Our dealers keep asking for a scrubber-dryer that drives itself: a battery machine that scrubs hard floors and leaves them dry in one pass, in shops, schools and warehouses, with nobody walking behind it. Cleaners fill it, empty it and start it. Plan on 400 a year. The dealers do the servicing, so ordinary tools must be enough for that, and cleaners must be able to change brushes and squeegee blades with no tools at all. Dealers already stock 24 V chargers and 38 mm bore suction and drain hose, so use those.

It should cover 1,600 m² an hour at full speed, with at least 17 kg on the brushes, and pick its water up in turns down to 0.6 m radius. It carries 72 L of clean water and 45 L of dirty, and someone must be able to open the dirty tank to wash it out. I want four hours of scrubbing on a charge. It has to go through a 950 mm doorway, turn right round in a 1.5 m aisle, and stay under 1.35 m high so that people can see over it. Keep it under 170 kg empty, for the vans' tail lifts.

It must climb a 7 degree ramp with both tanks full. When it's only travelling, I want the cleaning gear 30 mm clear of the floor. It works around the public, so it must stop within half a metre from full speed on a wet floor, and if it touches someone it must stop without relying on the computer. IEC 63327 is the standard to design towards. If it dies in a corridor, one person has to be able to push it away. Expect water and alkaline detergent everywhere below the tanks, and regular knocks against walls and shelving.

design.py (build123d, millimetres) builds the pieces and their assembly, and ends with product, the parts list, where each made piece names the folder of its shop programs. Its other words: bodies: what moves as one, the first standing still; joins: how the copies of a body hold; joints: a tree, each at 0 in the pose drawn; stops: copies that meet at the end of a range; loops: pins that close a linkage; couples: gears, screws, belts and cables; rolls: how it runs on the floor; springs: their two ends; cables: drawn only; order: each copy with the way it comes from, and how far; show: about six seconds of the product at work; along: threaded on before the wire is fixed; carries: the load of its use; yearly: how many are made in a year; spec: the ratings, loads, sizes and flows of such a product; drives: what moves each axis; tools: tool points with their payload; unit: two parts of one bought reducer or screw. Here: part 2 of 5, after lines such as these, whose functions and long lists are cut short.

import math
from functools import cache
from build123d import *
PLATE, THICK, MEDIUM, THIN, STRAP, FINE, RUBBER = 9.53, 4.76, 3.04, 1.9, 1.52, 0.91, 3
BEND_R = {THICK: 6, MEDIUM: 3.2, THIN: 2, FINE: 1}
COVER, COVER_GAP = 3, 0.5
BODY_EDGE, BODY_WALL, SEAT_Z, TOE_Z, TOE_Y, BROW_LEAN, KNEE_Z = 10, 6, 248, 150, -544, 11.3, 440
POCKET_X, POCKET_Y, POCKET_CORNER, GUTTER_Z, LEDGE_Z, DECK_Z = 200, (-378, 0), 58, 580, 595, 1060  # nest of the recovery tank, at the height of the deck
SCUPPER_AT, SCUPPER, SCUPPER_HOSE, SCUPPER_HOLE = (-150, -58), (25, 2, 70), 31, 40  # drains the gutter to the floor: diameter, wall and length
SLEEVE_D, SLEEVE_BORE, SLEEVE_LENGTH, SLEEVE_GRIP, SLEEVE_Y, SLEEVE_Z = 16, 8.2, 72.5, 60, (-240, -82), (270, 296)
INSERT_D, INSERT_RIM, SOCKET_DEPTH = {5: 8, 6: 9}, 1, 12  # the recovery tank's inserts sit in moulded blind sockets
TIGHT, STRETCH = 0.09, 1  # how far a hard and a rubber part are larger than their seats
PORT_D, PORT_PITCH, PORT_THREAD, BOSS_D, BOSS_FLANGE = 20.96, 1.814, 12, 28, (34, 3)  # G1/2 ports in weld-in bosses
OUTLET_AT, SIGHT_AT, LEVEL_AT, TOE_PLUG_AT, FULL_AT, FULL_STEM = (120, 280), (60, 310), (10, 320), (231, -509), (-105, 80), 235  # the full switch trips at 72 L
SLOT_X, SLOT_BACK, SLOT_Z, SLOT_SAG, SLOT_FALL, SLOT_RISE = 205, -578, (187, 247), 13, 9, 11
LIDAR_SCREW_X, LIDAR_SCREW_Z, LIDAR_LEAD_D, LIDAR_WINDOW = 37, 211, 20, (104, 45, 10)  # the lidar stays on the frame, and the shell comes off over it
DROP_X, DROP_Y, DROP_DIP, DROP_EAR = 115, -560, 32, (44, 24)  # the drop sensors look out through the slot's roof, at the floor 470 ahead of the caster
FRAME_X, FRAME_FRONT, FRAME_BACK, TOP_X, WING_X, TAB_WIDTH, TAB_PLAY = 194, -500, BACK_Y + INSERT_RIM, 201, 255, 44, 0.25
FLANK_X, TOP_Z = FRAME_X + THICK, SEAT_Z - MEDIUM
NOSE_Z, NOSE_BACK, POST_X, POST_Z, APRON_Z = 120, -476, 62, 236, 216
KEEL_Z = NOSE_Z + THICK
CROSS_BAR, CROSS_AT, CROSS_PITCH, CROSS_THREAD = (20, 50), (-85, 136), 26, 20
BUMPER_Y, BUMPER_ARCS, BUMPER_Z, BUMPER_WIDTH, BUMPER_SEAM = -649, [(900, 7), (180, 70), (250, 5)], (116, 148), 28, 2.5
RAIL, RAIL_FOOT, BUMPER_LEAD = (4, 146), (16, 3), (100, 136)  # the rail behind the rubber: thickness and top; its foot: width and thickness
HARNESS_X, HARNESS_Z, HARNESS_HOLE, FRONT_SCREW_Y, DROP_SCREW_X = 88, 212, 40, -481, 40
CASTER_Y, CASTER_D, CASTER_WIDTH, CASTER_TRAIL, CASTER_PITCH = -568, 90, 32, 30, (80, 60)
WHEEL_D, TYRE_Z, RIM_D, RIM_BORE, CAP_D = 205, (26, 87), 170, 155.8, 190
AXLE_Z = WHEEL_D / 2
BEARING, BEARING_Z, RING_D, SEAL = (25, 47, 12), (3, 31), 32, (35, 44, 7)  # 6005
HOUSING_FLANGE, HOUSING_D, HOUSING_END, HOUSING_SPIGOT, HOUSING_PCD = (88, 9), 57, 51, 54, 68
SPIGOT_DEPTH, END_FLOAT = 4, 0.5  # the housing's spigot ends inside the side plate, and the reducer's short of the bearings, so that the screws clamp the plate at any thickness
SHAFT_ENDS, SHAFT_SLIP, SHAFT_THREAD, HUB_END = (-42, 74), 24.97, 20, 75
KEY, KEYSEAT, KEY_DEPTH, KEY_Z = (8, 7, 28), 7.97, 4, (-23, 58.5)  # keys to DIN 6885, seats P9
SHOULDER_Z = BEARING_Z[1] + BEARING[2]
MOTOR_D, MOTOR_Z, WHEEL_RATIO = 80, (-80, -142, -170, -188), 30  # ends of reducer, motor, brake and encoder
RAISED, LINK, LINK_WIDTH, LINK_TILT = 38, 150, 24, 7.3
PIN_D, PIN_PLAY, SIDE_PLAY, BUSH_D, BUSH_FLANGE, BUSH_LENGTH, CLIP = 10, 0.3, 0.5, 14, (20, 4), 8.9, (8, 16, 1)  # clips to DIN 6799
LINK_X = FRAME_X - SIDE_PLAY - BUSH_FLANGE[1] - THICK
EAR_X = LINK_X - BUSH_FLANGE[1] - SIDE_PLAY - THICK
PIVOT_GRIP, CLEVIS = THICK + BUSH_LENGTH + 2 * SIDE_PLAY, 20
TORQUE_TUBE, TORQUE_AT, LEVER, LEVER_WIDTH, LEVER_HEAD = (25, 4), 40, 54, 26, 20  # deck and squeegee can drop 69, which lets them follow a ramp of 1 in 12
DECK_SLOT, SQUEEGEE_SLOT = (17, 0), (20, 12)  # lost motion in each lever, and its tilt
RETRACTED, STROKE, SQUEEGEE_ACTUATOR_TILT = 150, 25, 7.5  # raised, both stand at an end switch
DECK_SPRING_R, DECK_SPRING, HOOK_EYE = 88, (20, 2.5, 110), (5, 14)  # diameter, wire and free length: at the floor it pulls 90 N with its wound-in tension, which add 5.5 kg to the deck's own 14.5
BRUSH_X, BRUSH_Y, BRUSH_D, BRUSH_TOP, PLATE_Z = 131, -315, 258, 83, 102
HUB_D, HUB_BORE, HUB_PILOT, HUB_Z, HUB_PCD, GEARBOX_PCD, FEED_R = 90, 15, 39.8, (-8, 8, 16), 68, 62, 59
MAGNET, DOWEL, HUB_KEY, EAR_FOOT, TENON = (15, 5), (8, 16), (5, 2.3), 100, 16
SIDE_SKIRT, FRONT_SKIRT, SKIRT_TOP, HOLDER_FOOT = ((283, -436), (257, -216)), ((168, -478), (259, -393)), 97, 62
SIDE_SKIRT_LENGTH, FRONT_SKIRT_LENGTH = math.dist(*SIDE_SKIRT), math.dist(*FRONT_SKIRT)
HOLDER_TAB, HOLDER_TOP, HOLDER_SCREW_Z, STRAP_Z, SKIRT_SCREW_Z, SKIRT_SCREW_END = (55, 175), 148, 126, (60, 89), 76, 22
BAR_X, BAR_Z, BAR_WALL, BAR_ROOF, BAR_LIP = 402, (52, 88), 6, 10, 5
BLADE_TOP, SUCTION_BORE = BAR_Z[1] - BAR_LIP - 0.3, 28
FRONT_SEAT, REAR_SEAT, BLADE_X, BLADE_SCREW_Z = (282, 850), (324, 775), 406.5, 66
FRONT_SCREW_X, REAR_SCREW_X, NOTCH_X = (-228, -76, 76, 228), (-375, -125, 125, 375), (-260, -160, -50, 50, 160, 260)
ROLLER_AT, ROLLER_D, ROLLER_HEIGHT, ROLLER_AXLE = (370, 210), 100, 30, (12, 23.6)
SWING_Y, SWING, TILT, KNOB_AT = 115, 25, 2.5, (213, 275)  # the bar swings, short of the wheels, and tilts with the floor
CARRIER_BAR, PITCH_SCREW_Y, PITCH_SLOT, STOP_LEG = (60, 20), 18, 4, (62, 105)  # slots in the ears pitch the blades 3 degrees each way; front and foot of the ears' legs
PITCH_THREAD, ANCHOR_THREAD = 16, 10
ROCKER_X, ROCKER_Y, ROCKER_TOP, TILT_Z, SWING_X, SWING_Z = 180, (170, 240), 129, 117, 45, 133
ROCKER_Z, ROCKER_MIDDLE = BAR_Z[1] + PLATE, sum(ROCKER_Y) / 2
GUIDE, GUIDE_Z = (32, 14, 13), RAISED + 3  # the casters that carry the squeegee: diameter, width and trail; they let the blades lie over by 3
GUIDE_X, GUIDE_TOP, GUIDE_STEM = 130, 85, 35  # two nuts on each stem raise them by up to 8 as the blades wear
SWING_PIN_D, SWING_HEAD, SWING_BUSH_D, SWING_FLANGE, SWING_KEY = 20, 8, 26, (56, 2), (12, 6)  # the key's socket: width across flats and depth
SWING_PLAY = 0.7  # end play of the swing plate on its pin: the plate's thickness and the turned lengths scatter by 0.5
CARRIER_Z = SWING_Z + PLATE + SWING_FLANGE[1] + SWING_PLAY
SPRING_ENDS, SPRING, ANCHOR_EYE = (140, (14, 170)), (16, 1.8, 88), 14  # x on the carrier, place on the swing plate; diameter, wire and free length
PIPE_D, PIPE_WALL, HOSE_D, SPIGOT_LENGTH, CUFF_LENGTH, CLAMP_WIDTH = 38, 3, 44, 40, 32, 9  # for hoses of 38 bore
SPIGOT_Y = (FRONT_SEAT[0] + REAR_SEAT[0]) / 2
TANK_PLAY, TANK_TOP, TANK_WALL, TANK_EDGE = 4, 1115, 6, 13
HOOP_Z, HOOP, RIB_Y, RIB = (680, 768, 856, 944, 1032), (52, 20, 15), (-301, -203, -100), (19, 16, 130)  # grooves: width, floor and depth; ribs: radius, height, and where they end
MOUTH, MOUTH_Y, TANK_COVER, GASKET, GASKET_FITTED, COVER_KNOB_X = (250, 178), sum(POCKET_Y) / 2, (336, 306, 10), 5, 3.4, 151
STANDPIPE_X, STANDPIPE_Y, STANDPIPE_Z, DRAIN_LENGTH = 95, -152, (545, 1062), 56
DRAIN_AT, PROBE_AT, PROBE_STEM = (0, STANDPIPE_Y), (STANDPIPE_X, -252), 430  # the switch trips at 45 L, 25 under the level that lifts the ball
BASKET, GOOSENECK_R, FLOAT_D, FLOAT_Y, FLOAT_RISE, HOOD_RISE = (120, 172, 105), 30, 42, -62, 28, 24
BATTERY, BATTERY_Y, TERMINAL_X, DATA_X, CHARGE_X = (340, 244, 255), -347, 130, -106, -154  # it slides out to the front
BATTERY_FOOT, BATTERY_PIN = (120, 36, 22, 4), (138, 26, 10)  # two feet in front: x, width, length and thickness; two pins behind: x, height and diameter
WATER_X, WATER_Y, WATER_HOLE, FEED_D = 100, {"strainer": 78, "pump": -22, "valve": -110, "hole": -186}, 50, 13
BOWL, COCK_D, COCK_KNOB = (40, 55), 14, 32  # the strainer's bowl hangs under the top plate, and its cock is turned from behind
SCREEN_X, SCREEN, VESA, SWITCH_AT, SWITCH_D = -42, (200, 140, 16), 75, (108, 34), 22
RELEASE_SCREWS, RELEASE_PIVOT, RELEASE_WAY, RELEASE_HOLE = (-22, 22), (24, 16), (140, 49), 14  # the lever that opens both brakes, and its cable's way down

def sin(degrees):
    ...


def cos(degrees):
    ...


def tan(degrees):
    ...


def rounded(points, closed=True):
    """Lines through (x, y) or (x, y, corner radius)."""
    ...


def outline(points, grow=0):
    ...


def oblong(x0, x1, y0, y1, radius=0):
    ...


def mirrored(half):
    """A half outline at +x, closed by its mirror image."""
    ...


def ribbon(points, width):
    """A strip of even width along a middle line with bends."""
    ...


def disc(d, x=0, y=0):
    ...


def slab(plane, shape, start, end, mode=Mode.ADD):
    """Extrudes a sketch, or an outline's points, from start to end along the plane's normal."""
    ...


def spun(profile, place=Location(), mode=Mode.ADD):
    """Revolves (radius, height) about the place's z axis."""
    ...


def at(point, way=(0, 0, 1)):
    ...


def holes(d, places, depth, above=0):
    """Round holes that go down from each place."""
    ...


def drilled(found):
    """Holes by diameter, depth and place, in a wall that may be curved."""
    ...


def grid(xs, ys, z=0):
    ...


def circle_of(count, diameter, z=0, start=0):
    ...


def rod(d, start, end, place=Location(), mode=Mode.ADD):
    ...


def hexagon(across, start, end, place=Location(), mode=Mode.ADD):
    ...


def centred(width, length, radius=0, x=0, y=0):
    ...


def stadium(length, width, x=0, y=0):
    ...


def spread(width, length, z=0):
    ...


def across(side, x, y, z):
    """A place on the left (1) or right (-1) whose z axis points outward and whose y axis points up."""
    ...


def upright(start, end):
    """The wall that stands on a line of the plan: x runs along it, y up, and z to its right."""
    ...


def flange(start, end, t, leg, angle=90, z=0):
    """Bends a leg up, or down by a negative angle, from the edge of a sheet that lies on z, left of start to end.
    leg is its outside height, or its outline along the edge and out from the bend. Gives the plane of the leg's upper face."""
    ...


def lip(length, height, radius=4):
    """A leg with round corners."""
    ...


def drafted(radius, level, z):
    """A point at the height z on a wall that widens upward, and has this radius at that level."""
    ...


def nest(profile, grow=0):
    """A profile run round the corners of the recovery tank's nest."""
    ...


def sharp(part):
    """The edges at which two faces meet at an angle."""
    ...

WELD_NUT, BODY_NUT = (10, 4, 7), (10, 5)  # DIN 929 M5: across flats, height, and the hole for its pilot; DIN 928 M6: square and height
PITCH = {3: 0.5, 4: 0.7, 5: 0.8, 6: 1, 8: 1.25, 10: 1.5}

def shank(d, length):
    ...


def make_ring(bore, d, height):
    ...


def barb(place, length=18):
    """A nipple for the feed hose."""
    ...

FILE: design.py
@cache
def make_boss():
    """Its flange lies on the tank's wall, on z = 0."""
    (d, t), bore = BOSS_FLANGE, PORT_D / 2
    with BuildPart() as boss:
        spun([(bore, t), (d / 2, t), (d / 2, 0), (BOSS_D / 2, 0), (BOSS_D / 2, t + 1 - PORT_THREAD), (BOSS_D / 2 - 1, t - PORT_THREAD), (bore, t - PORT_THREAD)])
    return boss.part


@cache
def make_hose_clamp():
    with BuildPart() as clamp:
        add(make_ring(HOSE_D, HOSE_D + 1.4, CLAMP_WIDTH))
        slab(Plane.XY, oblong(HOSE_D / 2 + 0.2, HOSE_D / 2 + 10, -8, 8, 2), -1, CLAMP_WIDTH + 1)
        hexagon(7, 8, 15, at((HOSE_D / 2 + 5.5, 0, CLAMP_WIDTH / 2), (0, 1, 0)))
    return clamp.part


@cache
def make_tank_fitting(nipple=False, stem=0):
    """G1/2 plug; with a nipple an outlet, with a stem a level switch."""
    with BuildPart() as fitting:
        hexagon(27, 0, 7)
        rod(PORT_D, -PORT_THREAD, 0)
        if nipple:
            rod(7, -PORT_THREAD, 7, mode=Mode.SUBTRACT)
            barb(Pos(Z=7))
        if stem:
            rod(8, -stem, 12)
            rod(17, 4 - stem, 26 - stem)
    return fitting.part


# ---------------------------------------------------------------- frame

def trailing(pivot, span):
    """The frame's pivots of a lower and an upper link, and those at their other ends, as (y, z)."""
    fixed = [pivot, (pivot[0], pivot[1] + span)]
    return fixed, [(y + LINK * cos(LINK_TILT), z + LINK * sin(LINK_TILT)) for y, z in fixed]


def on_lever(pivot, radius):
    return pivot[0] - radius * sin(LINK_TILT), pivot[1] + radius * cos(LINK_TILT)


def actuator_ends(pivot, radius, length, slope):
    """Where an actuator is anchored, and where it holds the lever, as (y, z)."""
    y, z = on_lever(pivot, radius)
    return (y + length * cos(slope), z + length * sin(slope)), (y, z)


def make_side_plate():
    """x runs along the robot's y, and y up."""
    front, back, r, top = FRAME_FRONT + MEDIUM, FRAME_BACK - MEDIUM, BEND_R[MEDIUM] + 1, SLEEVE_Z[1] + 16
    tabs = [p for y in SLEEVE_Y[::-1] for p in ((y + TAB_WIDTH / 2, TOP_Z), (y + TAB_WIDTH / 2, top, 8), (y - TAB_WIDTH / 2, top, 8), (y - TAB_WIDTH / 2, TOP_Z))]
    with BuildPart() as plate:
        slab(Plane.XY, [(front, KEEL_Z), (-135, KEEL_Z, 30), (-45, 48, 30), (50, 48, 35), (60, 150, 20), (back - 8, 165, 15), (back - 8, TOP_Z), *tabs, (front + r, TOP_Z), (front, TOP_Z - r)], 0, THICK)
        holes(HOUSING_SPIGOT + 0.25, [Pos(0, AXLE_Z, THICK)], THICK)
        holes(6.6, [Pos(0, AXLE_Z) * place for place in circle_of(4, HOUSING_PCD, THICK, 45)], THICK)
        holes(PIN_D, [Pos(y, z, THICK) for y, z in DECK_JOINTS[0] + SQUEEGEE_JOINTS[0]], THICK)
        holes(6.6, grid(SLEEVE_Y, SLEEVE_Z, THICK), THICK)
        holes(9, grid(CROSS_AT[:1], [CROSS_AT[1] + side * CROSS_PITCH / 2 for side in SIDES], THICK), THICK)
    return plate.part


def cross_bar_holes():
    return [across(side, FRAME_X, 0, way * CROSS_PITCH / 2) for side in SIDES for way in SIDES]


def blind_threads(size, depth, places):
    """The drill goes on past the thread."""
    core = round(size - PITCH[size], 1)
    for place in places:
        spun([(0, 0), (size / 2, 0), (size / 2, -depth), (core / 2, -depth), (core / 2, -depth - 4), (0, -depth - 4 - 0.3 * core)], place, Mode.SUBTRACT)


def make_cross_bar():
    """Between the side plates: it takes the moment of the overhung wheels."""
    with BuildPart() as bar:
        slab(Plane.YZ, centred(*CROSS_BAR), -FRAME_X, FRAME_X)
        blind_threads(8, CROSS_THREAD, cross_bar_holes())
    return bar.part


def make_top_plate():
    """Folded down in front as the bulkhead, and behind as the apron for the rear panel."""
    bend = MEDIUM + BEND_R[MEDIUM]
    front, back, notch, half = FRAME_FRONT + bend, FRAME_BACK - bend, FRAME_X - TAB_PLAY, TAB_WIDTH / 2 + TAB_PLAY
    with BuildPart() as plate:
        slab(Plane.XY, mirrored([(TOP_X, front), (TOP_X, SLEEVE_Y[0] - half), (notch, SLEEVE_Y[0] - half), (notch, SLEEVE_Y[0] + half), (WING_X, SLEEVE_Y[0] + half, 10),
                                 (WING_X, 95, 20), (TOP_X, 135, 10), (TOP_X, back)]), 0, MEDIUM)
        flange((-TOP_X, front), (TOP_X, front), MEDIUM, SEAT_Z - KEEL_Z, -90)
        flange((FRAME_X, back), (-FRAME_X, back), MEDIUM, lip(2 * FRAME_X, SEAT_Z - APRON_Z - bend), -90)
        for side in SIDES:
            slab(Plane.XY, centred(THICK + 2 * TAB_PLAY, 2 * half, 0, side * (FRAME_X + THICK / 2), SLEEVE_Y[1]), 0, MEDIUM, Mode.SUBTRACT)
        for d, places in ((WELD_NUT[2], TOP_SCREWS), (HOSE_D + 6, [FAN_SEAT]), (WATER_HOLE, [WATER_WAY]), (HARNESS_HOLE, HARNESS_WAYS), (BOWL[0] + 6, [WATER["strainer"]]),
                          (SCUPPER_HOLE, [SCUPPER_GROMMET]), (RELEASE_HOLE, [RELEASE_GROMMET])):
            holes(d, [Pos(Z=-TOP_Z) * place for place in places], MEDIUM)
    return plate.part


def bumper_path():
    """The left half of the bumper's inner face, in the plan."""
    arcs, point, way = [], Vector(0, BUMPER_Y), Vector(1, 0)
    for radius, angle in BUMPER_ARCS:
        centre = point + way.rotate(Axis.Z, 90) * radius
        arcs.append(Edge.make_three_point_arc(*(centre + (point - centre).rotate(Axis.Z, angle * k / 2) for k in range(3))))
        point, way = arcs[-1] @ 1, way.rotate(Axis.Z, angle)
    return arcs


def on_bumper(arc, t):
    """A place on that face: x points out, and y up."""
    return Plane(arc @ t, (arc % t).rotate(Axis.Z, -90), -(arc % t)).location


def along_bumper(section):
    for arc, (_, angle) in zip(bumper_path(), BUMPER_ARCS):
        revolve(outline(section).moved(on_bumper(arc, 0)), Axis(arc.arc_center, (0, 0, 1)), angle)


def rail_screws(z):
    spots = [(on_bumper(arc, 0.5) * Pos(-RAIL_FOOT[0] / 2 - 1, 0)).position for arc in bumper_path()]
    return [at((side * spot.X, spot.Y, z), DOWN) for side in SIDES for spot in spots]


def make_nose_plate():
    arcs = bumper_path()
    end = arcs[-1] @ 1
    half = Wire([*arcs, *rounded([(end.X, end.Y), (0, end.Y), (0, BUMPER_Y)], closed=False).edges()])
    with BuildPart() as plate:
        slab(Plane.XY, Face(half), 0, THICK)
        slab(Plane.XY, oblong(0, 400, -800, NOSE_BACK), 0, THICK, Mode.INTERSECT)
        holes(42, [Pos(*TOE_PLUG_AT, THICK)], THICK)  # lets a socket up to the drain plug
        mirror(about=Plane.YZ)
        holes(9, [Pos(0, CASTER_Y) * place for place in spread(*CASTER_PITCH, THICK)], THICK)
        holes(5, rail_screws(0), THICK)
    return plate.part


def make_bumper_rail():
    """Backs the rubber over its whole height. Its web bears on the nose plate's rim, and its foot is screwed on from below."""
    (t, top), (width, foot) = RAIL, RAIL_FOOT
    with BuildPart() as rail:
        along_bumper([(-width, NOSE_Z - foot), (t, NOSE_Z - foot), (t, top), (0, top), (0, NOSE_Z), (-width, NOSE_Z)])
        holes(42, [Pos(*TOE_PLUG_AT, NOSE_Z)], foot)
        mirror(about=Plane.YZ)
        holes(5.5, rail_screws(NOSE_Z - foot), foot)
        holes(8, [at((BUMPER_LEAD[0], BUMPER_Y + 12, BUMPER_LEAD[1]), AFT)], 16)
    return rail.part


def make_bumper():
    """Rubber safety edge with a seam along its middle, and round end caps."""
    (low, high), (t, top), middle, last = BUMPER_Z, RAIL, sum(BUMPER_Z) / 2, bumper_path()[-1]
    face = [(BUMPER_WIDTH, low, 11), (BUMPER_WIDTH, middle - BUMPER_SEAM, 2), (BUMPER_WIDTH - BUMPER_SEAM, middle), (BUMPER_WIDTH, middle + BUMPER_SEAM, 2), (BUMPER_WIDTH, high, 12), (0, high)]
    with BuildPart() as bumper:
        along_bumper([(t, low), *face, (0, top), (t, top)])
        revolve(outline([(0, low), *face]).moved(on_bumper(last, 1)), Axis(last @ 1, (0, 0, 1)), 90)
        mirror(about=Plane.YZ)
    return bumper.part


def make_post():
    """Gusset over the caster, and seat of the lidar's bracket. Its web lies on the xy plane, y up."""
    x = POST_X - MEDIUM - BEND_R[MEDIUM]
    with BuildPart() as post:
        slab(Plane.XY, oblong(0, x, KEEL_Z, POST_Z), -MEDIUM, 0)
        flange((x, KEEL_Z), (x, POST_Z), MEDIUM, FRAME_FRONT - SLOT_BACK - COVER, -90, -MEDIUM)
        mirror(about=Plane.YZ)
        holes(WELD_NUT[2], grid((LIDAR_SCREW_X, -LIDAR_SCREW_X), [LIDAR_SCREW_Z]), MEDIUM)
        holes(LIDAR_LEAD_D, [Pos(0, LIDAR_SCREW_Z)], MEDIUM)
    return post.part


def make_drop_bracket():
    """Reaches forward from the top plate; each ear is bent up square to its sensor's beam."""
    (width, middle), root, back = DROP_EAR, DROP_SCREW_X + 15, FRONT_SCREW_Y + 9
    inner, outer = DROP_X - width / 2, DROP_X + width / 2
    with BuildPart() as bracket:
        slab(Plane.XY, [(0, DROP_Y + 8), (inner, DROP_Y + 8, 4), (inner, DROP_Y), (outer, DROP_Y), (outer, DROP_Y + 30, 10), (root, DROP_Y + 55, 20), (root, back, 6), (0, back)], 0, MEDIUM)
        ear = flange((inner, DROP_Y), (outer, DROP_Y), MEDIUM, lip(width, middle + 17, 12), 90 - DROP_DIP)
        slab(ear, disc(SWITCH_D + 0.5, width / 2, middle), 0, MEDIUM, Mode.SUBTRACT)
        holes(5.5, [Pos(DROP_SCREW_X, FRONT_SCREW_Y, MEDIUM)], MEDIUM)
        mirror(about=Plane.YZ)
    return bracket.part


def make_lug():
    """Anchors both actuators and the deck's spring under the top plate; x runs along the robot's y."""
    (y0, z0), (y1, z1) = DECK_ACTUATOR[0], SQUEEGEE_ACTUATOR[0]
    with BuildPart() as lug:
        slab(Plane.XY, [(y0 - 12, TOP_Z), (y0 - 12, z0 - 12, 11), (y1 + 12, z1 - 12, 11), (y1 + 12, TOP_Z)], 0, THICK)
        holes(PIN_D, [Pos(y0, z0, THICK), Pos(y1, z1, THICK)], THICK)
        holes(HOOK_EYE[0], [Pos(*DECK_HOOKS[1], THICK)], THICK)
    return lug.part


def make_battery_tray():
    """Open in front. Its sides guide the battery in, until the battery's pins stand in its back."""
    x, y, (foot_x, width, length, _), (pin_x, pin_z, pin_d) = BATTERY[0] / 2 - 1, BATTERY[1] / 2 - BEND_R[THIN], BATTERY_FOOT, BATTERY_PIN
    front, tongue = -BATTERY[1] / 2, -BATTERY[1] / 2 - length
    with BuildPart() as tray:
        slab(Plane.XY, [(0, front), (foot_x - width / 2, front), (foot_x - width / 2, tongue, 4), (x, tongue, 4), (x, y + 2), (0, y + 2)], 0, THIN)
        flange((x, front), (x, y - 20), THIN, lip(y - 20 - front, 20, 8))
        back = flange((x - 20, y + 2), (0, y + 2), THIN, [(0, 0), (x - 20, 0), (x - 20, pin_z + 14), (0, pin_z + 14, 4)])
        slab(back, disc(pin_d + 0.5, x - 20 - pin_x, pin_z - BEND_R[THIN]), 0, THIN, Mode.SUBTRACT)
        holes(6.6, [Pos(foot_x, FRONT_SCREW_Y - BATTERY_Y, THIN)], THIN)
        mirror(about=Plane.YZ)
        slab(Plane.XY, centred(2 * x - 80, 2 * y - 80, 20), 0, THIN, Mode.SUBTRACT)
    return tray.part


def make_caster_plate():
    with BuildPart() as plate:
        slab(Plane.XY, centred(CASTER_PITCH[0] + 22, CASTER_PITCH[1] + 22, 8), -4, 0)
        spun([(0, -4), (33, -4), (33, -10), (10, -10), (10, -18), (15, -18), (15, -21), (0, -21)])
        holes(9, spread(*CASTER_PITCH), 4)
    return plate.part


def fork(height, d, width, trail, crown, t):
    """A caster's fork under its race, with the wheel's axle; the mounting face lies on z = 0."""
    top, axle = -crown, d / 2 - height
    rod(width + 8 * t, top - 2 * t, top)
    for side in SIDES:
        cheek = Plane.YZ.offset(side * (width / 2 + 1 + t / 2))
        slab(cheek, [(-0.2 * d, top - t), (trail - 0.1 * d, axle - 0.12 * d, 0.08 * d), (trail + 0.13 * d, axle - 0.12 * d, 0.08 * d), (0.22 * d, top - t)], -t / 2, t / 2)
    rod(0.13 * d, -width / 2 - 1.8 * t - 1, width / 2 + 1.8 * t + 1, across(1, 0, trail, axle))


def make_caster_fork():
    with BuildPart() as part:
        fork(NOSE_Z, CASTER_D, CASTER_WIDTH, CASTER_TRAIL, 10.1, 3.9)
        rod(20.2, -20, 0, mode=Mode.SUBTRACT)
    return part.part


def make_caster_wheel(d=CASTER_D, width=CASTER_WIDTH):
    bore, w = 0.13 * d / 2 + 0.05, width / 2
    half = [(bore, w + 0.9), (0.14 * d, w + 0.9), (0.18 * d, w - 2), (0.36 * d, w - 2), (0.38 * d, w), (d / 2, w, 0.22 * width)]
    with BuildPart() as wheel:
        spun([*half, *((p[0], -p[1], *p[2:]) for p in reversed(half))])
    return wheel.part


# ---------------------------------------------------------------- wheel drives

def make_housing():
    (flange_d, flange_t), r, seat, spigot = HOUSING_FLANGE, HOUSING_D / 2, BEARING[1] / 2, HOUSING_SPIGOT / 2
    end, lead = -SPIGOT_DEPTH, 0.7
    with BuildPart() as housing:
        spun([(seat + lead, end), (spigot - lead, end), (spigot, end + lead), (spigot, 0), (flange_d / 2 - 0.5, 0), (flange_d / 2, 0.5), (flange_d / 2, flange_t - 0.5), (flange_d / 2 - 0.5, flange_t), (r, flange_t),
              (r, HOUSING_END - 1), (r - 1, HOUSING_END), (SEAL[1] / 2 + 0.4, HOUSING_END), (SEAL[1] / 2, HOUSING_END - 0.8), (SEAL[1] / 2, SHOULDER_Z), (seat, SHOULDER_Z), (seat, end + lead)])
        holes(6.6, circle_of(4, HOUSING_PCD, flange_t, 45), flange_t)
    return housing.part


def spacer(bore, d):
    length = BEARING_Z[1] - BEARING_Z[0] - BEARING[2]
    with BuildPart() as ring:
        spun([(bore / 2, 0), (d / 2 - 0.3, 0), (d / 2, 0.3), (d / 2, length - 0.3), (d / 2 - 0.3, length), (bore / 2, length)])
    return ring.part


def make_outer_spacer():
    return spacer(SEAL[1], BEARING[1] - 0.1)


def make_inner_spacer():
    return spacer(BEARING[0] + 0.1, RING_D - 1)


def keyseat(z):
    """The floor of a keyseat in the wheel shaft; the key stands toward +x."""
    return Plane((BEARING[0] / 2 - KEY_DEPTH, 0, z), (0, 0, 1), (1, 0, 0))


def make_wheel_shaft():
    (inner, outer), slip, seat, collar = SHAFT_ENDS, SHAFT_SLIP / 2, BEARING[0] / 2, RING_D / 2 - 0.5
    end = outer - SHAFT_THREAD
    with BuildPart() as shaft:
        spun([(0, inner), (slip - 1, inner), (slip, inner + 1), (slip, -3), (collar - 0.5, -3), (collar, -2.5), (collar, BEARING_Z[0] - 0.5), (collar - 0.5, BEARING_Z[0]), (seat, BEARING_Z[0]),
              (seat, SHOULDER_Z - 1), (slip, SHOULDER_Z), (slip, outer - 1), (slip - 1, outer), (4, outer), (4, end), (3.4, end), (3.4, end - 4), (0, end - 6)])
        for z in KEY_Z:
            slab(keyseat(z), stadium(KEY[2], KEYSEAT), 0, KEY[1], Mode.SUBTRACT)
    return shaft.part


def make_key():
    with BuildPart() as key:
        slab(Plane.XY, stadium(KEY[2], KEY[0]), 0, KEY[1])
    return key.part


def keyway(start, end):
    slab(Plane.XY, oblong(0, BEARING[0] / 2 + 3.3, -KEY[0] / 2, KEY[0] / 2), start, end, Mode.SUBTRACT)


def make_wheel_centre():
    (inner, outer), bore, rim = TYRE_Z, BEARING[0] / 2, RIM_BORE / 2
    with BuildPart() as centre:
        spun([(bore, SHOULDER_Z + 1), (bore + 0.6, SHOULDER_Z), (RING_D / 2 - 0.2, SHOULDER_Z), (SEAL[0] / 2, SHOULDER_Z + 1), (SEAL[0] / 2, HOUSING_END + 2), (26, HOUSING_END + 2), (26, 59, 3), (rim, 59, 6), (rim, inner),
              (RIM_D / 2, inner), (RIM_D / 2, outer), (rim + 1, outer), (rim, outer - 1.5), (rim, outer - 4.6), (rim + 0.8, outer - 5.4), (rim + 0.8, outer - 9), (rim, outer - 9), (rim, 67, 6), (26, 67, 3), (26, HUB_END), (bore, HUB_END)])
        keyway(SHOULDER_Z, HUB_END)
    return centre.part


def make_tyre():
    with BuildPart() as tyre:
        spun([(RIM_D / 2, TYRE_Z[0]), (WHEEL_D / 2, TYRE_Z[0], 7), (WHEEL_D / 2, TYRE_Z[1], 7), (RIM_D / 2, TYRE_Z[1])])
    return tyre.part


def cap_profile():
    """The outer face from the middle to the rim, and the inner face back; the skirt's bead snaps into the wheel."""
    r, skirt = CAP_D / 2, RIM_BORE / 2 - 0.1
    return ([(0, 5), (r - 0.1, 3.3, 2.5), (r, 0.3)],
            [(skirt, 0), (skirt, -4.5), (skirt + 0.5, -5.2), (skirt + 0.5, -6), (skirt - 0.4, -8.5), (skirt - 1.6, -8.5), (skirt - 1.8, 0.6, 0.5), (0, 2)])


def make_wheel_cap():
    with BuildPart() as cap:
        spun([p for face in cap_profile() for p in face])
    return cap.part


def make_reducer():
    face, r, tip = -THICK, MOTOR_D / 2, BEARING_Z[0] - END_FLOAT
    with BuildPart() as case:
        spun([(17.55, face), (20.5, face), (20.5, tip), (BEARING[1] / 2 - 0.6, tip), (BEARING[1] / 2 - 0.02, tip - 0.6), (BEARING[1] / 2 - 0.02, face), (r, face, 1), (r, MOTOR_Z[0]), (7, MOTOR_Z[0]),
              (7, -59), (34, -59), (34, -45.9), (17.55, -45.9)])
        holes(6, circle_of(4, HOUSING_PCD, face, 45), 15)
    return case.part


def make_reducer_output():
    """Hollow output, 25 H7 with a keyway to DIN 6885. The greased wheel shaft slides in by hand, and its key drives; each stands in its own bearings."""
    bore = BEARING[0] / 2
    with BuildPart() as output:
        spun([(0, -49), (6.2, -49), (6.2, -58.9), (33, -58.9), (33, -46), (17.5, -46), (17.5, -THICK), (bore + 0.6, -THICK), (bore, -THICK - 0.6), (bore, -44), (0, -44)])
        keyway(-44, 0)
    return output.part


def make_stator():
    front, back = MOTOR_Z[:2]
    with BuildPart() as stator:
        spun([(6.05, front), (MOTOR_D / 2, front, 1), (MOTOR_D / 2, back, 2), (6.05, back), (6.05, back + 7.9), (23.5, back + 7.9), (23.5, front - 7.9), (6.05, front - 7.9)])
        rod(16, MOTOR_D / 2 - 4, MOTOR_D / 2 + 12, at((0, 0, back + 14), (-1, 0, 0)))
    return stator.part


def make_rotor():
    """With the sun gear at its front end."""
    with BuildPart() as rotor:
        rod(12, MOTOR_Z[3] + 5, -49.2)
        rod(46, MOTOR_Z[1] + 8, MOTOR_Z[0] - 8)
    return rotor.part


def make_brake():
    with BuildPart() as brake:
        add(make_ring(12.4, MOTOR_D - 8, MOTOR_Z[1] - MOTOR_Z[2]).moved(Pos(Z=MOTOR_Z[2])))
        slab(Plane.XY, oblong(30, MOTOR_D / 2 + 14, -5, 5, 2), MOTOR_Z[2] + 8, MOTOR_Z[2] + 11)  # hand release
        holes(3, [Pos(RELEASE_WAY[1], 0, MOTOR_Z[2] + 11)], 3)
    return brake.part


def make_encoder():
    with BuildPart() as encoder:
        spun([(0, MOTOR_Z[3]), (26, MOTOR_Z[3], 3), (26, MOTOR_Z[2]), (6.2, MOTOR_Z[2]), (6.2, MOTOR_Z[3] + 4), (0, MOTOR_Z[3] + 4)])
    return encoder.part


# ---------------------------------------------------------------- lifts

def link_blank():
    slab(Plane.XY, stadium(LINK + LINK_WIDTH, LINK_WIDTH, LINK / 2), 0, THICK)
    holes(BUSH_D, grid((0, LINK), [0], THICK), THICK)


def make_link():
    with BuildPart() as link:
        link_blank()
    return link.part


def make_lift_link():
    """The torque tube passes through it."""
    with BuildPart() as link:
        link_blank()
        rod(TORQUE_TUBE[0] + 10, 0, THICK, Pos(TORQUE_AT, 0))
        holes(TORQUE_TUBE[0] + 0.3, [Pos(TORQUE_AT, 0, THICK)], THICK)
    return link.part


def make_torque_tube():
    d, wall = TORQUE_TUBE
    return make_ring(d - 2 * wall, d, 2 * (LINK_X + THICK))


def lever_blank(lost, tilt):
    """About the arm's pivot, with x along the links. The actuator's pin lifts at the slot's front end, and runs on into the slot once the tool stands on the floor."""
    head, width = Plane(Pos(0, LEVER) * Rot(Z=tilt) * Pos(lost / 2, 0)), PIN_D + PIN_PLAY
    slab(Plane.XY, ribbon([(0, LEVER), (0, LEVER - 34, 24), (TORQUE_AT, 0)], LEVER_WIDTH), 0, THICK)
    slab(head, stadium(lost + LEVER_WIDTH + 3, LEVER_HEAD), 0, THICK)
    rod(TORQUE_TUBE[0] + 12, 0, THICK, Pos(TORQUE_AT, 0))
    holes(TORQUE_TUBE[0] + 0.3, [Pos(TORQUE_AT, 0, THICK)], THICK)
    slab(head, stadium(lost + width, width), 0, THICK, Mode.SUBTRACT)


def make_squeegee_lever():
    with BuildPart() as lever:
        lever_blank(*SQUEEGEE_SLOT)
    return lever.part


def make_deck_lever():
    """The spring that presses the brushes down hooks into its horn."""
    eye, horn = HOOK_EYE
    with BuildPart() as lever:
        lever_blank(*DECK_SLOT)
        slab(Plane.XY, [(-horn / 2, LEVER + 6), (horn / 2, LEVER + 6), *((side * horn / 2, DECK_SPRING_R + horn / 2, horn / 2) for side in SIDES)], 0, THICK)
        holes(eye, [Pos(0, DECK_SPRING_R, THICK)], THICK)
    return lever.part


def deck_spring_ends():
    """Where its hooks pass the edges of horn and lug."""
    a, b = (Vector(0, *yz) for yz in DECK_HOOKS)
    return a + Vector(0, HOOK_EYE[1] / 2 + 1.5), b - Vector(0, HOOK_EYE[1] / 2 + 0.3)


def coil(sizes, a, b):
    d, wire, _ = sizes
    return make_ring(d - 2 * wire, d, (b - a).length)


def make_deck_spring():
    return coil(DECK_SPRING, *deck_spring_ends())


def make_bush():
    """The flange lies below z = 0."""
    (d, t), bore, r = BUSH_FLANGE, PIN_D / 2 + 0.08, (BUSH_D + TIGHT) / 2
    end = BUSH_LENGTH - t
    with BuildPart() as bush:
        spun([(bore + 0.4, -t), (d / 2 - 0.4, -t), (d / 2, 0.4 - t), (d / 2, 0), (r, 0), (r, end - 0.4), (r - 0.3, end), (bore, end), (bore, 0.4 - t)])
    return bush.part


def pin(grip):
    r, groove = PIN_D / 2 - 0.03, CLIP[0] / 2
    with BuildPart() as part:
        spun([(0, 2.5), (7.5, 2.5), (8, 2), (8, 0), (r, 0), (r, -grip), (groove, -grip), (groove, -grip - 1.1), (r, -grip - 1.1), (r, -grip - 2.4), (r - 0.7, -grip - 3.1), (0, -grip - 3.1)])
    return part.part


def make_pivot_pin():
    return pin(PIVOT_GRIP)


def make_actuator_pin():
    return pin(CLEVIS + PIN_PLAY)

def clevis(way, depth):
    """A fork about the origin, for a pin along x; its root lies toward way along z."""
    slab(Plane.YZ, [(-10, -10 * way, 9), (10, -10 * way, 9), (10, (depth + 7) * way), (-10, (depth + 7) * way)], -CLEVIS / 2, CLEVIS / 2)
    slab(Plane.YZ, oblong(-11, 11, -11 * way, depth * way), -THICK / 2 - SIDE_PLAY, THICK / 2 + SIDE_PLAY, Mode.SUBTRACT)
    rod(PIN_D, -CLEVIS, CLEVIS, Plane.YZ.location, Mode.SUBTRACT)


def make_actuator():
    with BuildPart() as case:
        clevis(1, 17)
        slab(Plane.XY, stadium(70, 36, 17), 22, 44)
        rod(30, 44, RETRACTED - 42)
        rod(34, 44, 116, Pos(34, 0))
        rod(24, 60, 70 + STROKE, mode=Mode.SUBTRACT)
        rod(18.1, 60, RETRACTED, mode=Mode.SUBTRACT)
    return case.part


def make_actuator_rod():
    with BuildPart() as ram:
        clevis(-1, 34)
        rod(18, 70 - RETRACTED, -41)
        rod(23.9, 60 - RETRACTED, 70 - RETRACTED)
    return ram.part


# ---------------------------------------------------------------- brush deck

def skirt_wall(line, side=1):
    """The middle plane of a skirt: x along it from its front end on the left, from its rear end on the right."""
    return upright(*[(side * x, y) for x, y in line][::side])


def on_wall(wall, u, depth):
    return tuple(wall.from_local_coords((u, 0, -depth)))[:2]


def tenons():
    return [DECK_JOINTS[1][0][0] + way * (EAR_FOOT / 2 - TENON) for way in (-1, 1)]


def make_deck():
    """Stainless plate: its flanks are folded up for the skirt holders, its front corners down for the front skirts."""
    bend, flank, corner = RUBBER / 2 + MEDIUM + BEND_R[MEDIUM], skirt_wall(SIDE_SKIRT), skirt_wall(FRONT_SKIRT)
    a, b = (on_wall(corner, u, bend) for u in (0, FRONT_SKIRT_LENGTH))
    c, d = (on_wall(flank, u, bend + MEDIUM) for u in (HOLDER_TAB[0] + 12, HOLDER_TAB[1]))
    brush, t = Pos(BRUSH_X, BRUSH_Y, MEDIUM), MEDIUM + BEND_R[MEDIUM]
    with BuildPart() as deck:
        slab(Plane.XY, [(0, -448), (135, -448, 20), a, b, (b[0] - 4, b[1] + 5), c, d, (d[0] - 12, d[1] + 4), (200, -186, 40), (0, -186)], 0, MEDIUM)
        flange(a, b, MEDIUM, lip(FRONT_SKIRT_LENGTH, PLATE_Z + MEDIUM - HOLDER_FOOT - t), -90)
        flange(c, d, MEDIUM, lip(math.dist(c, d), HOLDER_TOP - 6 - PLATE_Z - t))
        holes(40.2, [brush], MEDIUM)
        holes(6.6, [brush * place for place in circle_of(4, GEARBOX_PCD, 0, 45)], MEDIUM)
        holes(10.5, [brush * Pos(0, FEED_R)], MEDIUM)
        holes(6.6, [Pos(Z=-PLATE_Z) * place * Pos(Z=-MEDIUM) for place in HOLDER_SEATS[:2]], MEDIUM)
        holes(5.5, [Pos(Z=-PLATE_Z) * place * Pos(Z=-THIN - RUBBER) for place in FRONT_STRAP_SEATS[:2]], MEDIUM)
        for y in tenons():
            slab(Plane.XY, centred(THICK + 2 * TAB_PLAY, TENON + 2 * TAB_PLAY, 0, EAR_X + THICK / 2, y), 0, MEDIUM, Mode.SUBTRACT)
        mirror(about=Plane.YZ)
    return deck.part


def make_deck_ear():
    """x runs along the robot's y; two tenons locate it in the deck."""
    (y, top), foot, half = DECK_JOINTS[1][1], PLATE_Z + MEDIUM, TENON / 2
    front, rear, teeth = y - EAR_FOOT / 2, y + EAR_FOOT / 2, [p for u in tenons() for p in ((u - half, foot), (u - half, PLATE_Z), (u + half, PLATE_Z), (u + half, foot))]
    with BuildPart() as ear:
        slab(Plane.XY, [(front, foot), *teeth, (rear, foot), (rear, foot + 10, 8), (y + 11, top + 13, 12), (y - 11, top + 13, 12), (front, foot + 10, 8)], 0, THICK)
        holes(PIN_D, [Pos(*p, THICK) for p in DECK_JOINTS[1]], THICK)
    return ear.part


def make_brush_motor():
    with BuildPart() as case:
        spun([(10.05, -MEDIUM), (20, -MEDIUM), (20, 0), (40, 0), (40, 50, 2), (38, 52), (38, 116, 5), (0, 116), (0, 36.1), (28, 36.1), (28, 25.9), (10.05, 25.9)])
        rod(14, 34, 48, at((0, 0, 96), (0, -1, 0)))
        holes(6, [place * Rot(X=180) for place in circle_of(4, GEARBOX_PCD, 0, 45)], 12)
    return case.part


def make_brush_spindle():
    """The gearmotor's output with its 5 mm key, about the brush's top."""
    top, r = PLATE_Z + MEDIUM - BRUSH_TOP, HUB_BORE / 2 - 0.01
    with BuildPart() as spindle:
        spun([(0, top + 36), (27, top + 36), (27, top + 26), (10, top + 26), (10, HUB_Z[2]), (r, HUB_Z[2]), (r, HUB_Z[0] + 1.5), (r - 0.5, HUB_Z[0] + 1), (3, HUB_Z[0] + 1), (3, HUB_Z[0] + 17), (0, HUB_Z[0] + 17)])
        slab(Plane.YZ, stadium(4.97, 18, 0, 4), 5, HUB_BORE / 2 + 2)
    return spindle.part


def make_brush_hub():
    (low, face, high), bore, pilot = HUB_Z, HUB_BORE / 2, HUB_PILOT / 2
    with BuildPart() as hub:
        spun([(bore, low), (pilot - 2, low), (pilot, low + 3), (pilot, 0), (HUB_D / 2 - 0.5, 0), (HUB_D / 2, 0.5), (HUB_D / 2, face - 0.5), (HUB_D / 2 - 0.5, face), (16, face), (16, high - 0.5), (15.5, high),
              (bore + 0.5, high), (bore, high - 0.5)])
        slab(Plane.XY, oblong(0, bore + HUB_KEY[1], -HUB_KEY[0] / 2, HUB_KEY[0] / 2), low, high, Mode.SUBTRACT)
        holes(DOWEL[0], circle_of(3, HUB_PCD, face, 60), face)
        holes(MAGNET[0] + 0.5, [place * Rot(X=180) for place in circle_of(3, HUB_PCD)], MAGNET[1])
    return hub.part


def make_brush():
    """Block and bristles. The water falls into the trough, spins out under its lip, and leaves by the holes there into the bare middle."""
    low, r = RAISED - BRUSH_TOP, BRUSH_D / 2
    with BuildPart() as brush:
        spun([(20, -1.5), (HUB_D / 2, -1.5), (HUB_D / 2, 0), (FEED_R - 8, 0), (FEED_R - 6, -9), (FEED_R + 12, -9), (FEED_R + 6, -2), (FEED_R + 6, 0), (r - 8, 0, 4), (r - 8, -17), (r - 10, -17), (r, low), (76, low), (78, -17), (20, -17)])
        holes(DOWEL[0] + 0.6, circle_of(3, HUB_PCD, 0, 60), 10)
        holes(9, circle_of(12, 2 * FEED_R + 16, -8, 15), 9)
    return brush.part


def make_brush_plate():
    with BuildPart() as plate:
        add(make_ring(40, HUB_D, 1.5).moved(Pos(Z=-1.5)))
        holes(DOWEL[0] + 0.3, circle_of(3, HUB_PCD, 0, 60), 1.5)
    return plate.part


def make_nozzle():
    """Swivel elbow, M10x1."""
    with BuildPart() as elbow:
        hexagon(13, 0, 6)
        rod(10, -9, 6)
        rod(13, 6, 22)
        rod(10, 0, 8, at((0, 0, 15), (0, 1, 0)))
        rod(6, -9, 18, mode=Mode.SUBTRACT)
        rod(7, 0, 8, at((0, 0, 15), (0, 1, 0)), Mode.SUBTRACT)
        barb(at((0, 8, 15), (0, 1, 0)))
    return elbow.part


def skirt_screws(length, z):
    return grid((SKIRT_SCREW_END, length - SKIRT_SCREW_END), [SKIRT_SCREW_Z], z)


def holder_screws(z):
    return grid((HOLDER_TAB[0] + 32, HOLDER_TAB[1] - 22), [HOLDER_SCREW_Z], z)


def make_skirt_holder():
    """Its slots set the skirt's height as it wears."""
    (a, b), length = HOLDER_TAB, SIDE_SKIRT_LENGTH
    with BuildPart() as holder:
        slab(Plane.XY, [(0, HOLDER_FOOT, 3), (length, HOLDER_FOOT, 3), (length, SKIRT_TOP, 3), (b, SKIRT_TOP, 4), (b, HOLDER_TOP, 5), (a, HOLDER_TOP, 5), (a, SKIRT_TOP, 4), (0, SKIRT_TOP, 3)], 0, MEDIUM)
        holes(5.5, skirt_screws(length, MEDIUM), MEDIUM)
        for place in holder_screws(0):
            slab(Plane(place), stadium(6.6, 16, 0, 3), 0, MEDIUM, Mode.SUBTRACT)
    return holder.part


def strip(length, low, high, t):
    with BuildPart() as part:
        slab(Plane.XY, oblong(0, length, low, high, 2), 0, t)
        holes(5.5, skirt_screws(length, t), t)
    return part.part


def make_side_skirt():
    return strip(SIDE_SKIRT_LENGTH, RAISED, SKIRT_TOP, RUBBER)


def make_front_skirt():
    return strip(FRONT_SKIRT_LENGTH, RAISED, SKIRT_TOP, RUBBER)


def make_side_strap():
    return strip(SIDE_SKIRT_LENGTH, *STRAP_Z, THIN)


def make_front_strap():
    return strip(FRONT_SKIRT_LENGTH, STRAP_Z[0] - 8, STRAP_Z[1], THIN)


# ---------------------------------------------------------------- squeegee

def pitch_holes():
    return [across(side, EAR_X, way * PITCH_SCREW_Y, CARRIER_BAR[1] / 2) for side in SIDES for way in SIDES]


def carrier_anchors():
    return [at((side * SPRING_ENDS[0], CARRIER_BAR[0] / 2, CARRIER_BAR[1] / 2), AFT) for side in SIDES]


def make_carrier():
    """A flat bar between the ears, about the swing's pivot."""
    with BuildPart() as carrier:
        slab(Plane.XY, centred(2 * EAR_X, CARRIER_BAR[0]), 0, CARRIER_BAR[1])
        holes(10.5, [Pos(Z=CARRIER_BAR[1])], CARRIER_BAR[1])
        blind_threads(8, PITCH_THREAD, pitch_holes())
        blind_threads(5, ANCHOR_THREAD, carrier_anchors())
    return carrier.part


def make_carrier_ear():
    """x runs along the robot's y. Its slot sets the blades' pitch, and its leg stops the swing, far out from the pivot."""
    (y, top), (front, foot), z, low = SQUEEGEE_JOINTS[1][1], STOP_LEG, CARRIER_Z + CARRIER_BAR[1] / 2, CARRIER_Z - 4
    stop, rear = SWING_Y + (ROCKER_Y[0] - SWING_Y) / cos(SWING) - (EAR_X + THICK) * tan(SWING), SWING_Y + CARRIER_BAR[0] / 2 + 2
    with BuildPart() as ear:
        slab(Plane.XY, [(front, foot, 6), (stop, foot, 2), (stop, low, 6), (rear, low, 6), (y + 12, top + 12, 11), (y - 14, top + 12, 11), (y - 24, z + 30, 20), (front, z + 14, 20)], 0, THICK)
        holes(PIN_D, [Pos(*p, THICK) for p in SQUEEGEE_JOINTS[1]], THICK)
        holes(8.4, [Pos(SWING_Y + PITCH_SCREW_Y, z, THICK)], THICK)
        slab(Plane.XY, stadium(8.6, 8.6 + PITCH_SLOT, SWING_Y - PITCH_SCREW_Y, z), 0, THICK, Mode.SUBTRACT)
    return ear.part


def make_swing_plate():
    """About its pivot."""
    x, y = SPRING_ENDS[1]
    with BuildPart() as plate:
        slab(Plane.XY, mirrored([(SWING_X + 6, -32, 30), (SWING_X + 6, ROCKER_Y[1] - SWING_Y, 6)]), 0, PLATE)
        holes(SWING_BUSH_D + 0.2, [Pos(Z=PLATE)], PLATE)
        holes(5, grid((x, -x), [y - SWING_Y], PLATE), PLATE)
    return plate.part


def make_tilt_lug():
    """Welded under the swing plate; about the tilt's pins, y up. Its corners stop the tilt on the rocker's floor, where the bend begins."""
    r, inset = BEND_R[THICK], SIDE_PLAY + BUSH_FLANGE[1]
    floor = TILT_Z - ROCKER_Z - THICK - r + math.sqrt(r ** 2 - (r - inset) ** 2)
    with BuildPart() as lug:
        slab(Plane.XY, oblong(-SWING_X, SWING_X, (SWING_X * sin(TILT) - floor) / cos(TILT), SWING_Z - TILT_Z), 0, THICK)
        holes(BUSH_D, [Pos(Z=THICK)], THICK)
    return lug.part


def make_rocker():
    """A channel that tilts on two pins, and stands on the guide casters."""
    bend = THICK + BEND_R[THICK]
    y = ROCKER_Y[1] - ROCKER_MIDDLE - bend
    with BuildPart() as rocker:
        slab(Plane.XY, centred(2 * ROCKER_X, 2 * y), 0, THICK)
        for side in SIDES:
            wall = flange((side * ROCKER_X, side * y), (-side * ROCKER_X, side * y), THICK, lip(2 * ROCKER_X, ROCKER_TOP - ROCKER_Z - bend, 3))
            slab(wall, disc(PIN_D, ROCKER_X, TILT_Z - ROCKER_Z - bend), 0, THICK, Mode.SUBTRACT)
        holes(8.4, grid((GUIDE_X, -GUIDE_X), [0], THICK), THICK)
    return rocker.part


def make_rocker_arm():
    """The left one; turned over, the right. The bar's knob slides into the slot from behind, and out again in a hard knock."""
    (x, y), inner, front = KNOB_AT, GUIDE_X + 17, ROCKER_Y[0] + 6
    with BuildPart() as arm:
        slab(Plane.XY, [(inner, front, 5), (ROCKER_X + 6, front, 5), (ROCKER_X + 10, y - 55, 30), (x + 22, y - 26, 20), (x + 22, y + 16, 6), (x - 24, y + 16, 6), (inner, ROCKER_Y[1] + 6, 20)], 0, PLATE)
        slab(Plane.XY, stadium(10, 50, x, y + 20), 0, PLATE, Mode.SUBTRACT)
    return arm.part


def make_swing_bush():
    """One goes into the swing plate from each side."""
    (d, t), bore, r = SWING_FLANGE, SWING_PIN_D / 2, SWING_BUSH_D / 2
    with BuildPart() as bush:
        spun([(bore, t), (d / 2, t), (d / 2, 0), (r, 0), (r, -4.2), (r - 0.4, -4.6), (bore, -4.6)])
    return bush.part


def make_swing_pin():
    """Its shoulder bears under the carrier, on z = 0."""
    r, head = SWING_PIN_D / 2 - 0.04, -PLATE - 2 * SWING_FLANGE[1] - SWING_PLAY
    with BuildPart() as part:
        spun([(5, 0), (r - 0.7, 0), (r, -0.7), (r, head), (24.5, head), (25, head - 0.5), (25, head + 1 - SWING_HEAD), (24, head - SWING_HEAD), (5, head - SWING_HEAD)])
        hexagon(SWING_KEY[0], head - SWING_HEAD, head - SWING_HEAD + SWING_KEY[1], mode=Mode.SUBTRACT)
    return part.part


def make_spring_anchor():
    with BuildPart() as anchor:
        hexagon(8, 0, 5)
        spun([(0, ANCHOR_EYE + 4), (3, ANCHOR_EYE + 4), (3, ANCHOR_EYE + 1), (1.8, ANCHOR_EYE + 1), (1.8, ANCHOR_EYE - 1), (3, ANCHOR_EYE - 1), (3, 0), *shank(5, THICK)])
    return anchor.part


def spring_ends(side):
    """Where a spring's hooks meet its anchors."""
    a, b = (place.position for place in raised(ANCHORS[SIDES.index(side)::2], ANCHOR_EYE))
    way = (b - a).normalized()
    return a + way * 3.3, b - way * 3.3


def make_spring():
    return coil(SPRING, *spring_ends(1))


def crescent(front, rear, x):
    """The plan between two arcs that lie so far outside the blades' seats."""
    spots = [[(u, crown - radius + math.sqrt((radius + grow) ** 2 - u * u)) for u in (-x, 0, x)] for (crown, radius), grow in ((FRONT_SEAT, -front), (REAR_SEAT, rear))]
    return Face(Wire([*(Edge.make_three_point_arc(*row) for row in spots), *(Edge.make_line(spots[0][k], spots[1][k]) for k in (0, 2))]))


def bar_middle(x):
    return sum(crown - radius + math.sqrt(radius ** 2 - x * x) for crown, radius in (FRONT_SEAT, REAR_SEAT)) / 2


def on_seat(seat, x, depth):
    """A place so far outside a blade's seat, at the height of its screws, looking away from the bar."""
    (crown, radius), out = seat, 1 if seat == REAR_SEAT else -1
    way = Vector(x, math.sqrt(radius ** 2 - x * x)) / radius
    return at(Vector(0, crown - radius, BLADE_SCREW_Z) + way * (radius + out * depth), way * out)


def blade_screws(depth):
    return [*(on_seat(FRONT_SEAT, x, depth) for x in FRONT_SCREW_X), *(on_seat(REAR_SEAT, x, depth) for x in REAR_SCREW_X)]


def bar_screws():
    return [Pos(side * x, y, BAR_Z[1]) for x, y in (KNOB_AT, ROLLER_AT) for side in SIDES]


def bar_casting(stock=0):
    """A channel, open below, under a lip that covers the blades' edges. With stock on the blades' seats it is the pattern."""
    (low, top), rim = BAR_Z, RUBBER + STRAP
    with BuildPart() as channel:
        extrude(crescent(-BAR_WALL, -BAR_WALL, BAR_X - BAR_WALL).moved(Pos(Z=low)), top - low - BAR_ROOF, dir=(0, 0, 1), taper=2)
        fillet(channel.edges().filter_by_position(Axis.Z, low + 1, top), 3)
    with BuildPart() as bar:
        extrude(crescent(rim, rim, BLADE_X).moved(Pos(Z=top)), BAR_LIP, dir=(0, 0, -1), taper=2)
        extrude(crescent(stock, stock, BAR_X + stock).moved(Pos(Z=top - BAR_LIP)), top - low - BAR_LIP, dir=(0, 0, -1), taper=1.2 if stock else 0)
        add(channel.part, mode=Mode.SUBTRACT)
    return bar.part


def make_bar():
    with BuildPart() as bar:
        add(bar_casting())
        holes(8, bar_screws(), BAR_ROOF + 3)
        holes(5, blade_screws(0), BAR_WALL + 2, 1)
        holes(SUCTION_BORE, [Pos(0, SPIGOT_Y, BAR_Z[1])], BAR_ROOF + 3)
    return bar.part


def arc_strip(seat, depth, t, low, high, screws, notches=()):
    """A strip that lies so far outside a blade's seat."""
    (crown, radius), out = seat, 1 if seat == REAR_SEAT else -1
    half, centre = math.degrees(math.asin(BLADE_X / radius)), Pos(0, crown - radius)
    with BuildPart() as part:
        revolve(outline(oblong(radius + out * depth, radius + out * (depth + t), low, high)).moved(centre * Rot(Z=90 - half) * Plane.XZ.location), Axis(centre.position, (0, 0, 1)), 2 * half)
        holes(5.5, [on_seat(seat, x, depth + t) for x in screws], t + 1, 1)
        for x in notches:
            revolve(outline(oblong(radius - 9, radius + 9, low, low + 7)).moved(centre * Rot(Z=math.degrees(math.acos(x / radius)) - 0.2) * Plane.XZ.location), Axis(centre.position, (0, 0, 1)), 0.4, mode=Mode.SUBTRACT)
    return part.part


def make_front_blade():
    """Its notches let the water in."""
    return arc_strip(FRONT_SEAT, 0, RUBBER, RAISED, BLADE_TOP, FRONT_SCREW_X, NOTCH_X)


def make_rear_blade():
    return arc_strip(REAR_SEAT, 0, RUBBER, RAISED, BLADE_TOP, REAR_SCREW_X)


def make_front_band():
    return arc_strip(FRONT_SEAT, RUBBER, STRAP, BAR_Z[0] - 1, BLADE_TOP, FRONT_SCREW_X)


def make_rear_band():
    return arc_strip(REAR_SEAT, RUBBER, STRAP, BAR_Z[0] - 1, BLADE_TOP, REAR_SCREW_X)


def pipe(length):
    return make_ring(PIPE_D - 2 * PIPE_WALL, PIPE_D, length)


def make_spigot():
    return pipe(SPIGOT_LENGTH)


def roller_profile():
    """The upper face from the foot of the bore to the rim, and the lower face back."""
    r, top, bore, floor = ROLLER_D / 2, ROLLER_HEIGHT, ROLLER_AXLE[0] / 2 + 0.15, ROLLER_AXLE[1] - 0.6
    return ([(bore, 0), (bore + 0.2, floor), (10, floor, 0.5), (10.2, top, 1), (r - 0.3, top, 4), (r, 9)],
            [(r - 3, 9), (r - 3.3, top - 3, 1.5), (r - 10.7, top - 3, 1), (r - 11, 1), (r - 12.6, 1), (r - 12.9, top - 3, 1), (13.1, top - 3, 1), (12.9, floor - 3, 2), (9.4, floor - 3, 1), (9.1, 0)])


def make_roller():
    with BuildPart() as roller:
        spun([p for face in roller_profile() for p in face])
    return roller.part


def make_roller_axle():
    r, length = ROLLER_AXLE[0] / 2, ROLLER_AXLE[1]
    with BuildPart() as axle:
        spun([(4.2, 0), (r - 0.4, 0), (r, 0.4), (r, length), (8.7, length), (9, length + 0.3), (9, length + 1.7), (8.7, length + 2), (4.2, length + 2)])
    return axle.part


def make_guide_stem():
    with BuildPart() as stem:
        spun([(0, GUIDE_STEM), (4, GUIDE_STEM), (4, 0), (14, 0), (14, -5), (5, -5), (5, -9.2), (8, -9.2), (8, -11), (0, -11)])
    return stem.part


def make_guide_fork():
    with BuildPart() as part:
        fork(GUIDE_TOP - GUIDE_Z, *GUIDE, 5.1, 2)
        rod(10.2, -10, 0, mode=Mode.SUBTRACT)
    return part.part


# ---------------------------------------------------------------- recovery tank

@cache
def tank_form(wall=0):
    """It tapers like its nest. Hoop grooves stiffen the walls against the vacuum, and ribs the floor.
    The ribs run out on the left, where the mould leaves, and stop short on the right, where the water passes them."""
    (width, floor, depth), (r, height, end) = HOOP, RIB
    side = lambda z, sunk=0, radius=TANK_EDGE: (*drafted(POCKET_CORNER - TANK_PLAY - sunk, DECK_Z, z), radius)
    grooves = [side(z + u / 2, sunk) for z in HOOP_Z for u, sunk in ((-width, 0), (-floor, depth), (floor, depth), (width, 0))]
    with BuildPart() as form:
        add(nest([side(LEDGE_Z), *grooves, side(TANK_TOP)], -wall))
        for y in RIB_Y:
            spun([(0, -end - r - wall), (r + wall, -end - r - wall, r + wall), (r + wall, POCKET_X), (0, POCKET_X)], across(1, 0, y, LEDGE_Z + height - r), Mode.SUBTRACT)
        fillet(sharp(form.part), TANK_EDGE - wall)
    return form.part


def cored(form, sockets, wall):
    """Blind sockets, by diameter and place. Loose pins in the mould form them; with the wall, the closed bosses that grow over the pins."""
    def pin_mark(r):
        return Solid.revolve(outline([(0, 4), (r, 4), (r, -SOCKET_DEPTH - r, r - 0.5), (0, -SOCKET_DEPTH - r)]).moved(Plane.XZ.location), 360, Axis.Z)
    with BuildPart() as moulding:
        add(form)
        add([pin_mark(d / 2 + wall).moved(place) for d, place in sockets], mode=Mode.SUBTRACT)
    return moulding.part


def tank_moulding(wall=0):
    return cored(tank_form(wall), [(INSERT_D[6], place) for place in COVER_SEATS], wall)


def tank_mouth():
    return outline(centred(*MOUTH, 25, 0, MOUTH_Y))


def tank_holes():
    return [*((PIPE_D, 12, at((*xy, LEDGE_Z), (0, 0, -1))) for xy in (*STANDPIPES, DRAIN_AT)), (BOSS_D, 8, BOSSES[-1])]


def make_recovery_tank():
    with BuildPart() as tank:
        add(tank_moulding())
        add(tank_moulding(TANK_WALL), mode=Mode.SUBTRACT)
        slab(Plane.XY, tank_mouth(), TANK_TOP - 10, TANK_TOP, Mode.SUBTRACT)
        drilled(tank_holes())
    return tank.part


def make_standpipe():
    return pipe(STANDPIPE_Z[1] - STANDPIPE_Z[0])


def make_drain_pipe():
    return pipe(DRAIN_LENGTH)


def make_tank_cover():
    with BuildPart() as cover:
        slab(Plane.XY, centred(*TANK_COVER[:2], 35), 0, TANK_COVER[2])
        holes(6.6, grid((COVER_KNOB_X, -COVER_KNOB_X), [0], TANK_COVER[2]), TANK_COVER[2])
    return cover.part


def make_gasket():
    """It lies near the tank's walls, which take the vacuum's pull on the cover."""
    with BuildPart() as gasket:
        slab(Plane.XY, centred(*TANK_COVER[:2], 35), 0, GASKET)
        slab(Plane.XY, centred(MOUTH[0] + 16, TANK_COVER[1] - 40, 25), 0, GASKET, Mode.SUBTRACT)
        holes(15, grid((COVER_KNOB_X, -COVER_KNOB_X), [0], GASKET), GASKET)
    return gasket.part


def make_basket():
    """Hangs in the tank's mouth by the lips of its end walls. The gooseneck swings in over the low side; the high side screens the fan's intake."""
    (width, length, depth), bend = BASKET, FINE + BEND_R[FINE]
    x, y = width / 2 - bend, length / 2 - bend
    with BuildPart() as basket:
        slab(Plane.XY, oblong(-x, x, -y, y), 0, FINE)
        flange((x, 3 - y), (x, y - 3), FINE, lip(2 * y - 6, STANDPIPE_Z[1] - 3 - TANK_TOP + depth - bend))
        flange((-x, y - 3), (-x, 3 - y), FINE, lip(2 * y - 6, depth - 6))
        for side in SIDES:
            wall = flange((side * (x - 3), side * y), (side * (3 - x), side * y), FINE, depth - BEND_R[FINE])
            with BuildPart(mode=Mode.PRIVATE) as hook:
                flange((2 * x - 6, depth - BEND_R[FINE] - bend), (0, depth - BEND_R[FINE] - bend), FINE, lip(2 * x - 6, 11), -90)
            add(hook.part.moved(wall.location * Pos(2 * x - 6, 0, FINE) * Rot(Y=180)))
        for place in grid(range(-45, 46, 15), (-48, 0, 48)):
            slab(Plane(place), stadium(4, 38), 0, FINE, Mode.SUBTRACT)
    return basket.part


def socket(tight):
    """A cup that is pushed over a standpipe's end, which lies on z = 0."""
    rod(PIPE_D + 6, -22, 0)
    rod(PIPE_D - tight, -22, 0, mode=Mode.SUBTRACT)


def make_inlet_elbow():
    """Turns the dirty water down into the basket. It is swung aside to lift that out."""
    with BuildPart() as elbow:
        revolve(disc(PIPE_D + 1) - disc(PIPE_D - 2 * PIPE_WALL), Axis((-GOOSENECK_R, 0, 0), (0, -1, 0)), 180)
        socket(2 * STRETCH)
    return elbow.part


def make_float_cage():
    """A hood leads from the cage's seat over to the air pipe."""
    hood, foot = Pos(Z=HOOD_RISE), -FLOAT_RISE - FLOAT_D / 2 - math.sqrt(FLOAT_D ** 2 - 30 ** 2) / 2
    cage = hood * Pos(0, FLOAT_Y)
    with BuildPart() as part:
        slab(Plane(hood), stadium(50, 50 - FLOAT_Y, 0, FLOAT_Y / 2), 0, 30)
        slab(Plane(hood), stadium(44, 44 - FLOAT_Y, 0, FLOAT_Y / 2), 3, 27, Mode.SUBTRACT)
        rod(PIPE_D + 6, 0, HOOD_RISE)
        socket(TIGHT)
        rod(50, foot - 3, 0, cage)
        rod(FLOAT_D + 2, foot, 0, cage, Mode.SUBTRACT)
        holes(30, [hood * Pos(Z=3)], HOOD_RISE + 3)
        holes(30, [cage * Pos(Z=3)], 3)
        for turn in (0, 90):
            slab(Plane(cage * Rot(Z=turn)), centred(60, 16), foot + 4, -6, Mode.SUBTRACT)
    return part.part


def make_float():
    with BuildPart() as ball:
        Sphere(FLOAT_D / 2)
    return ball.part
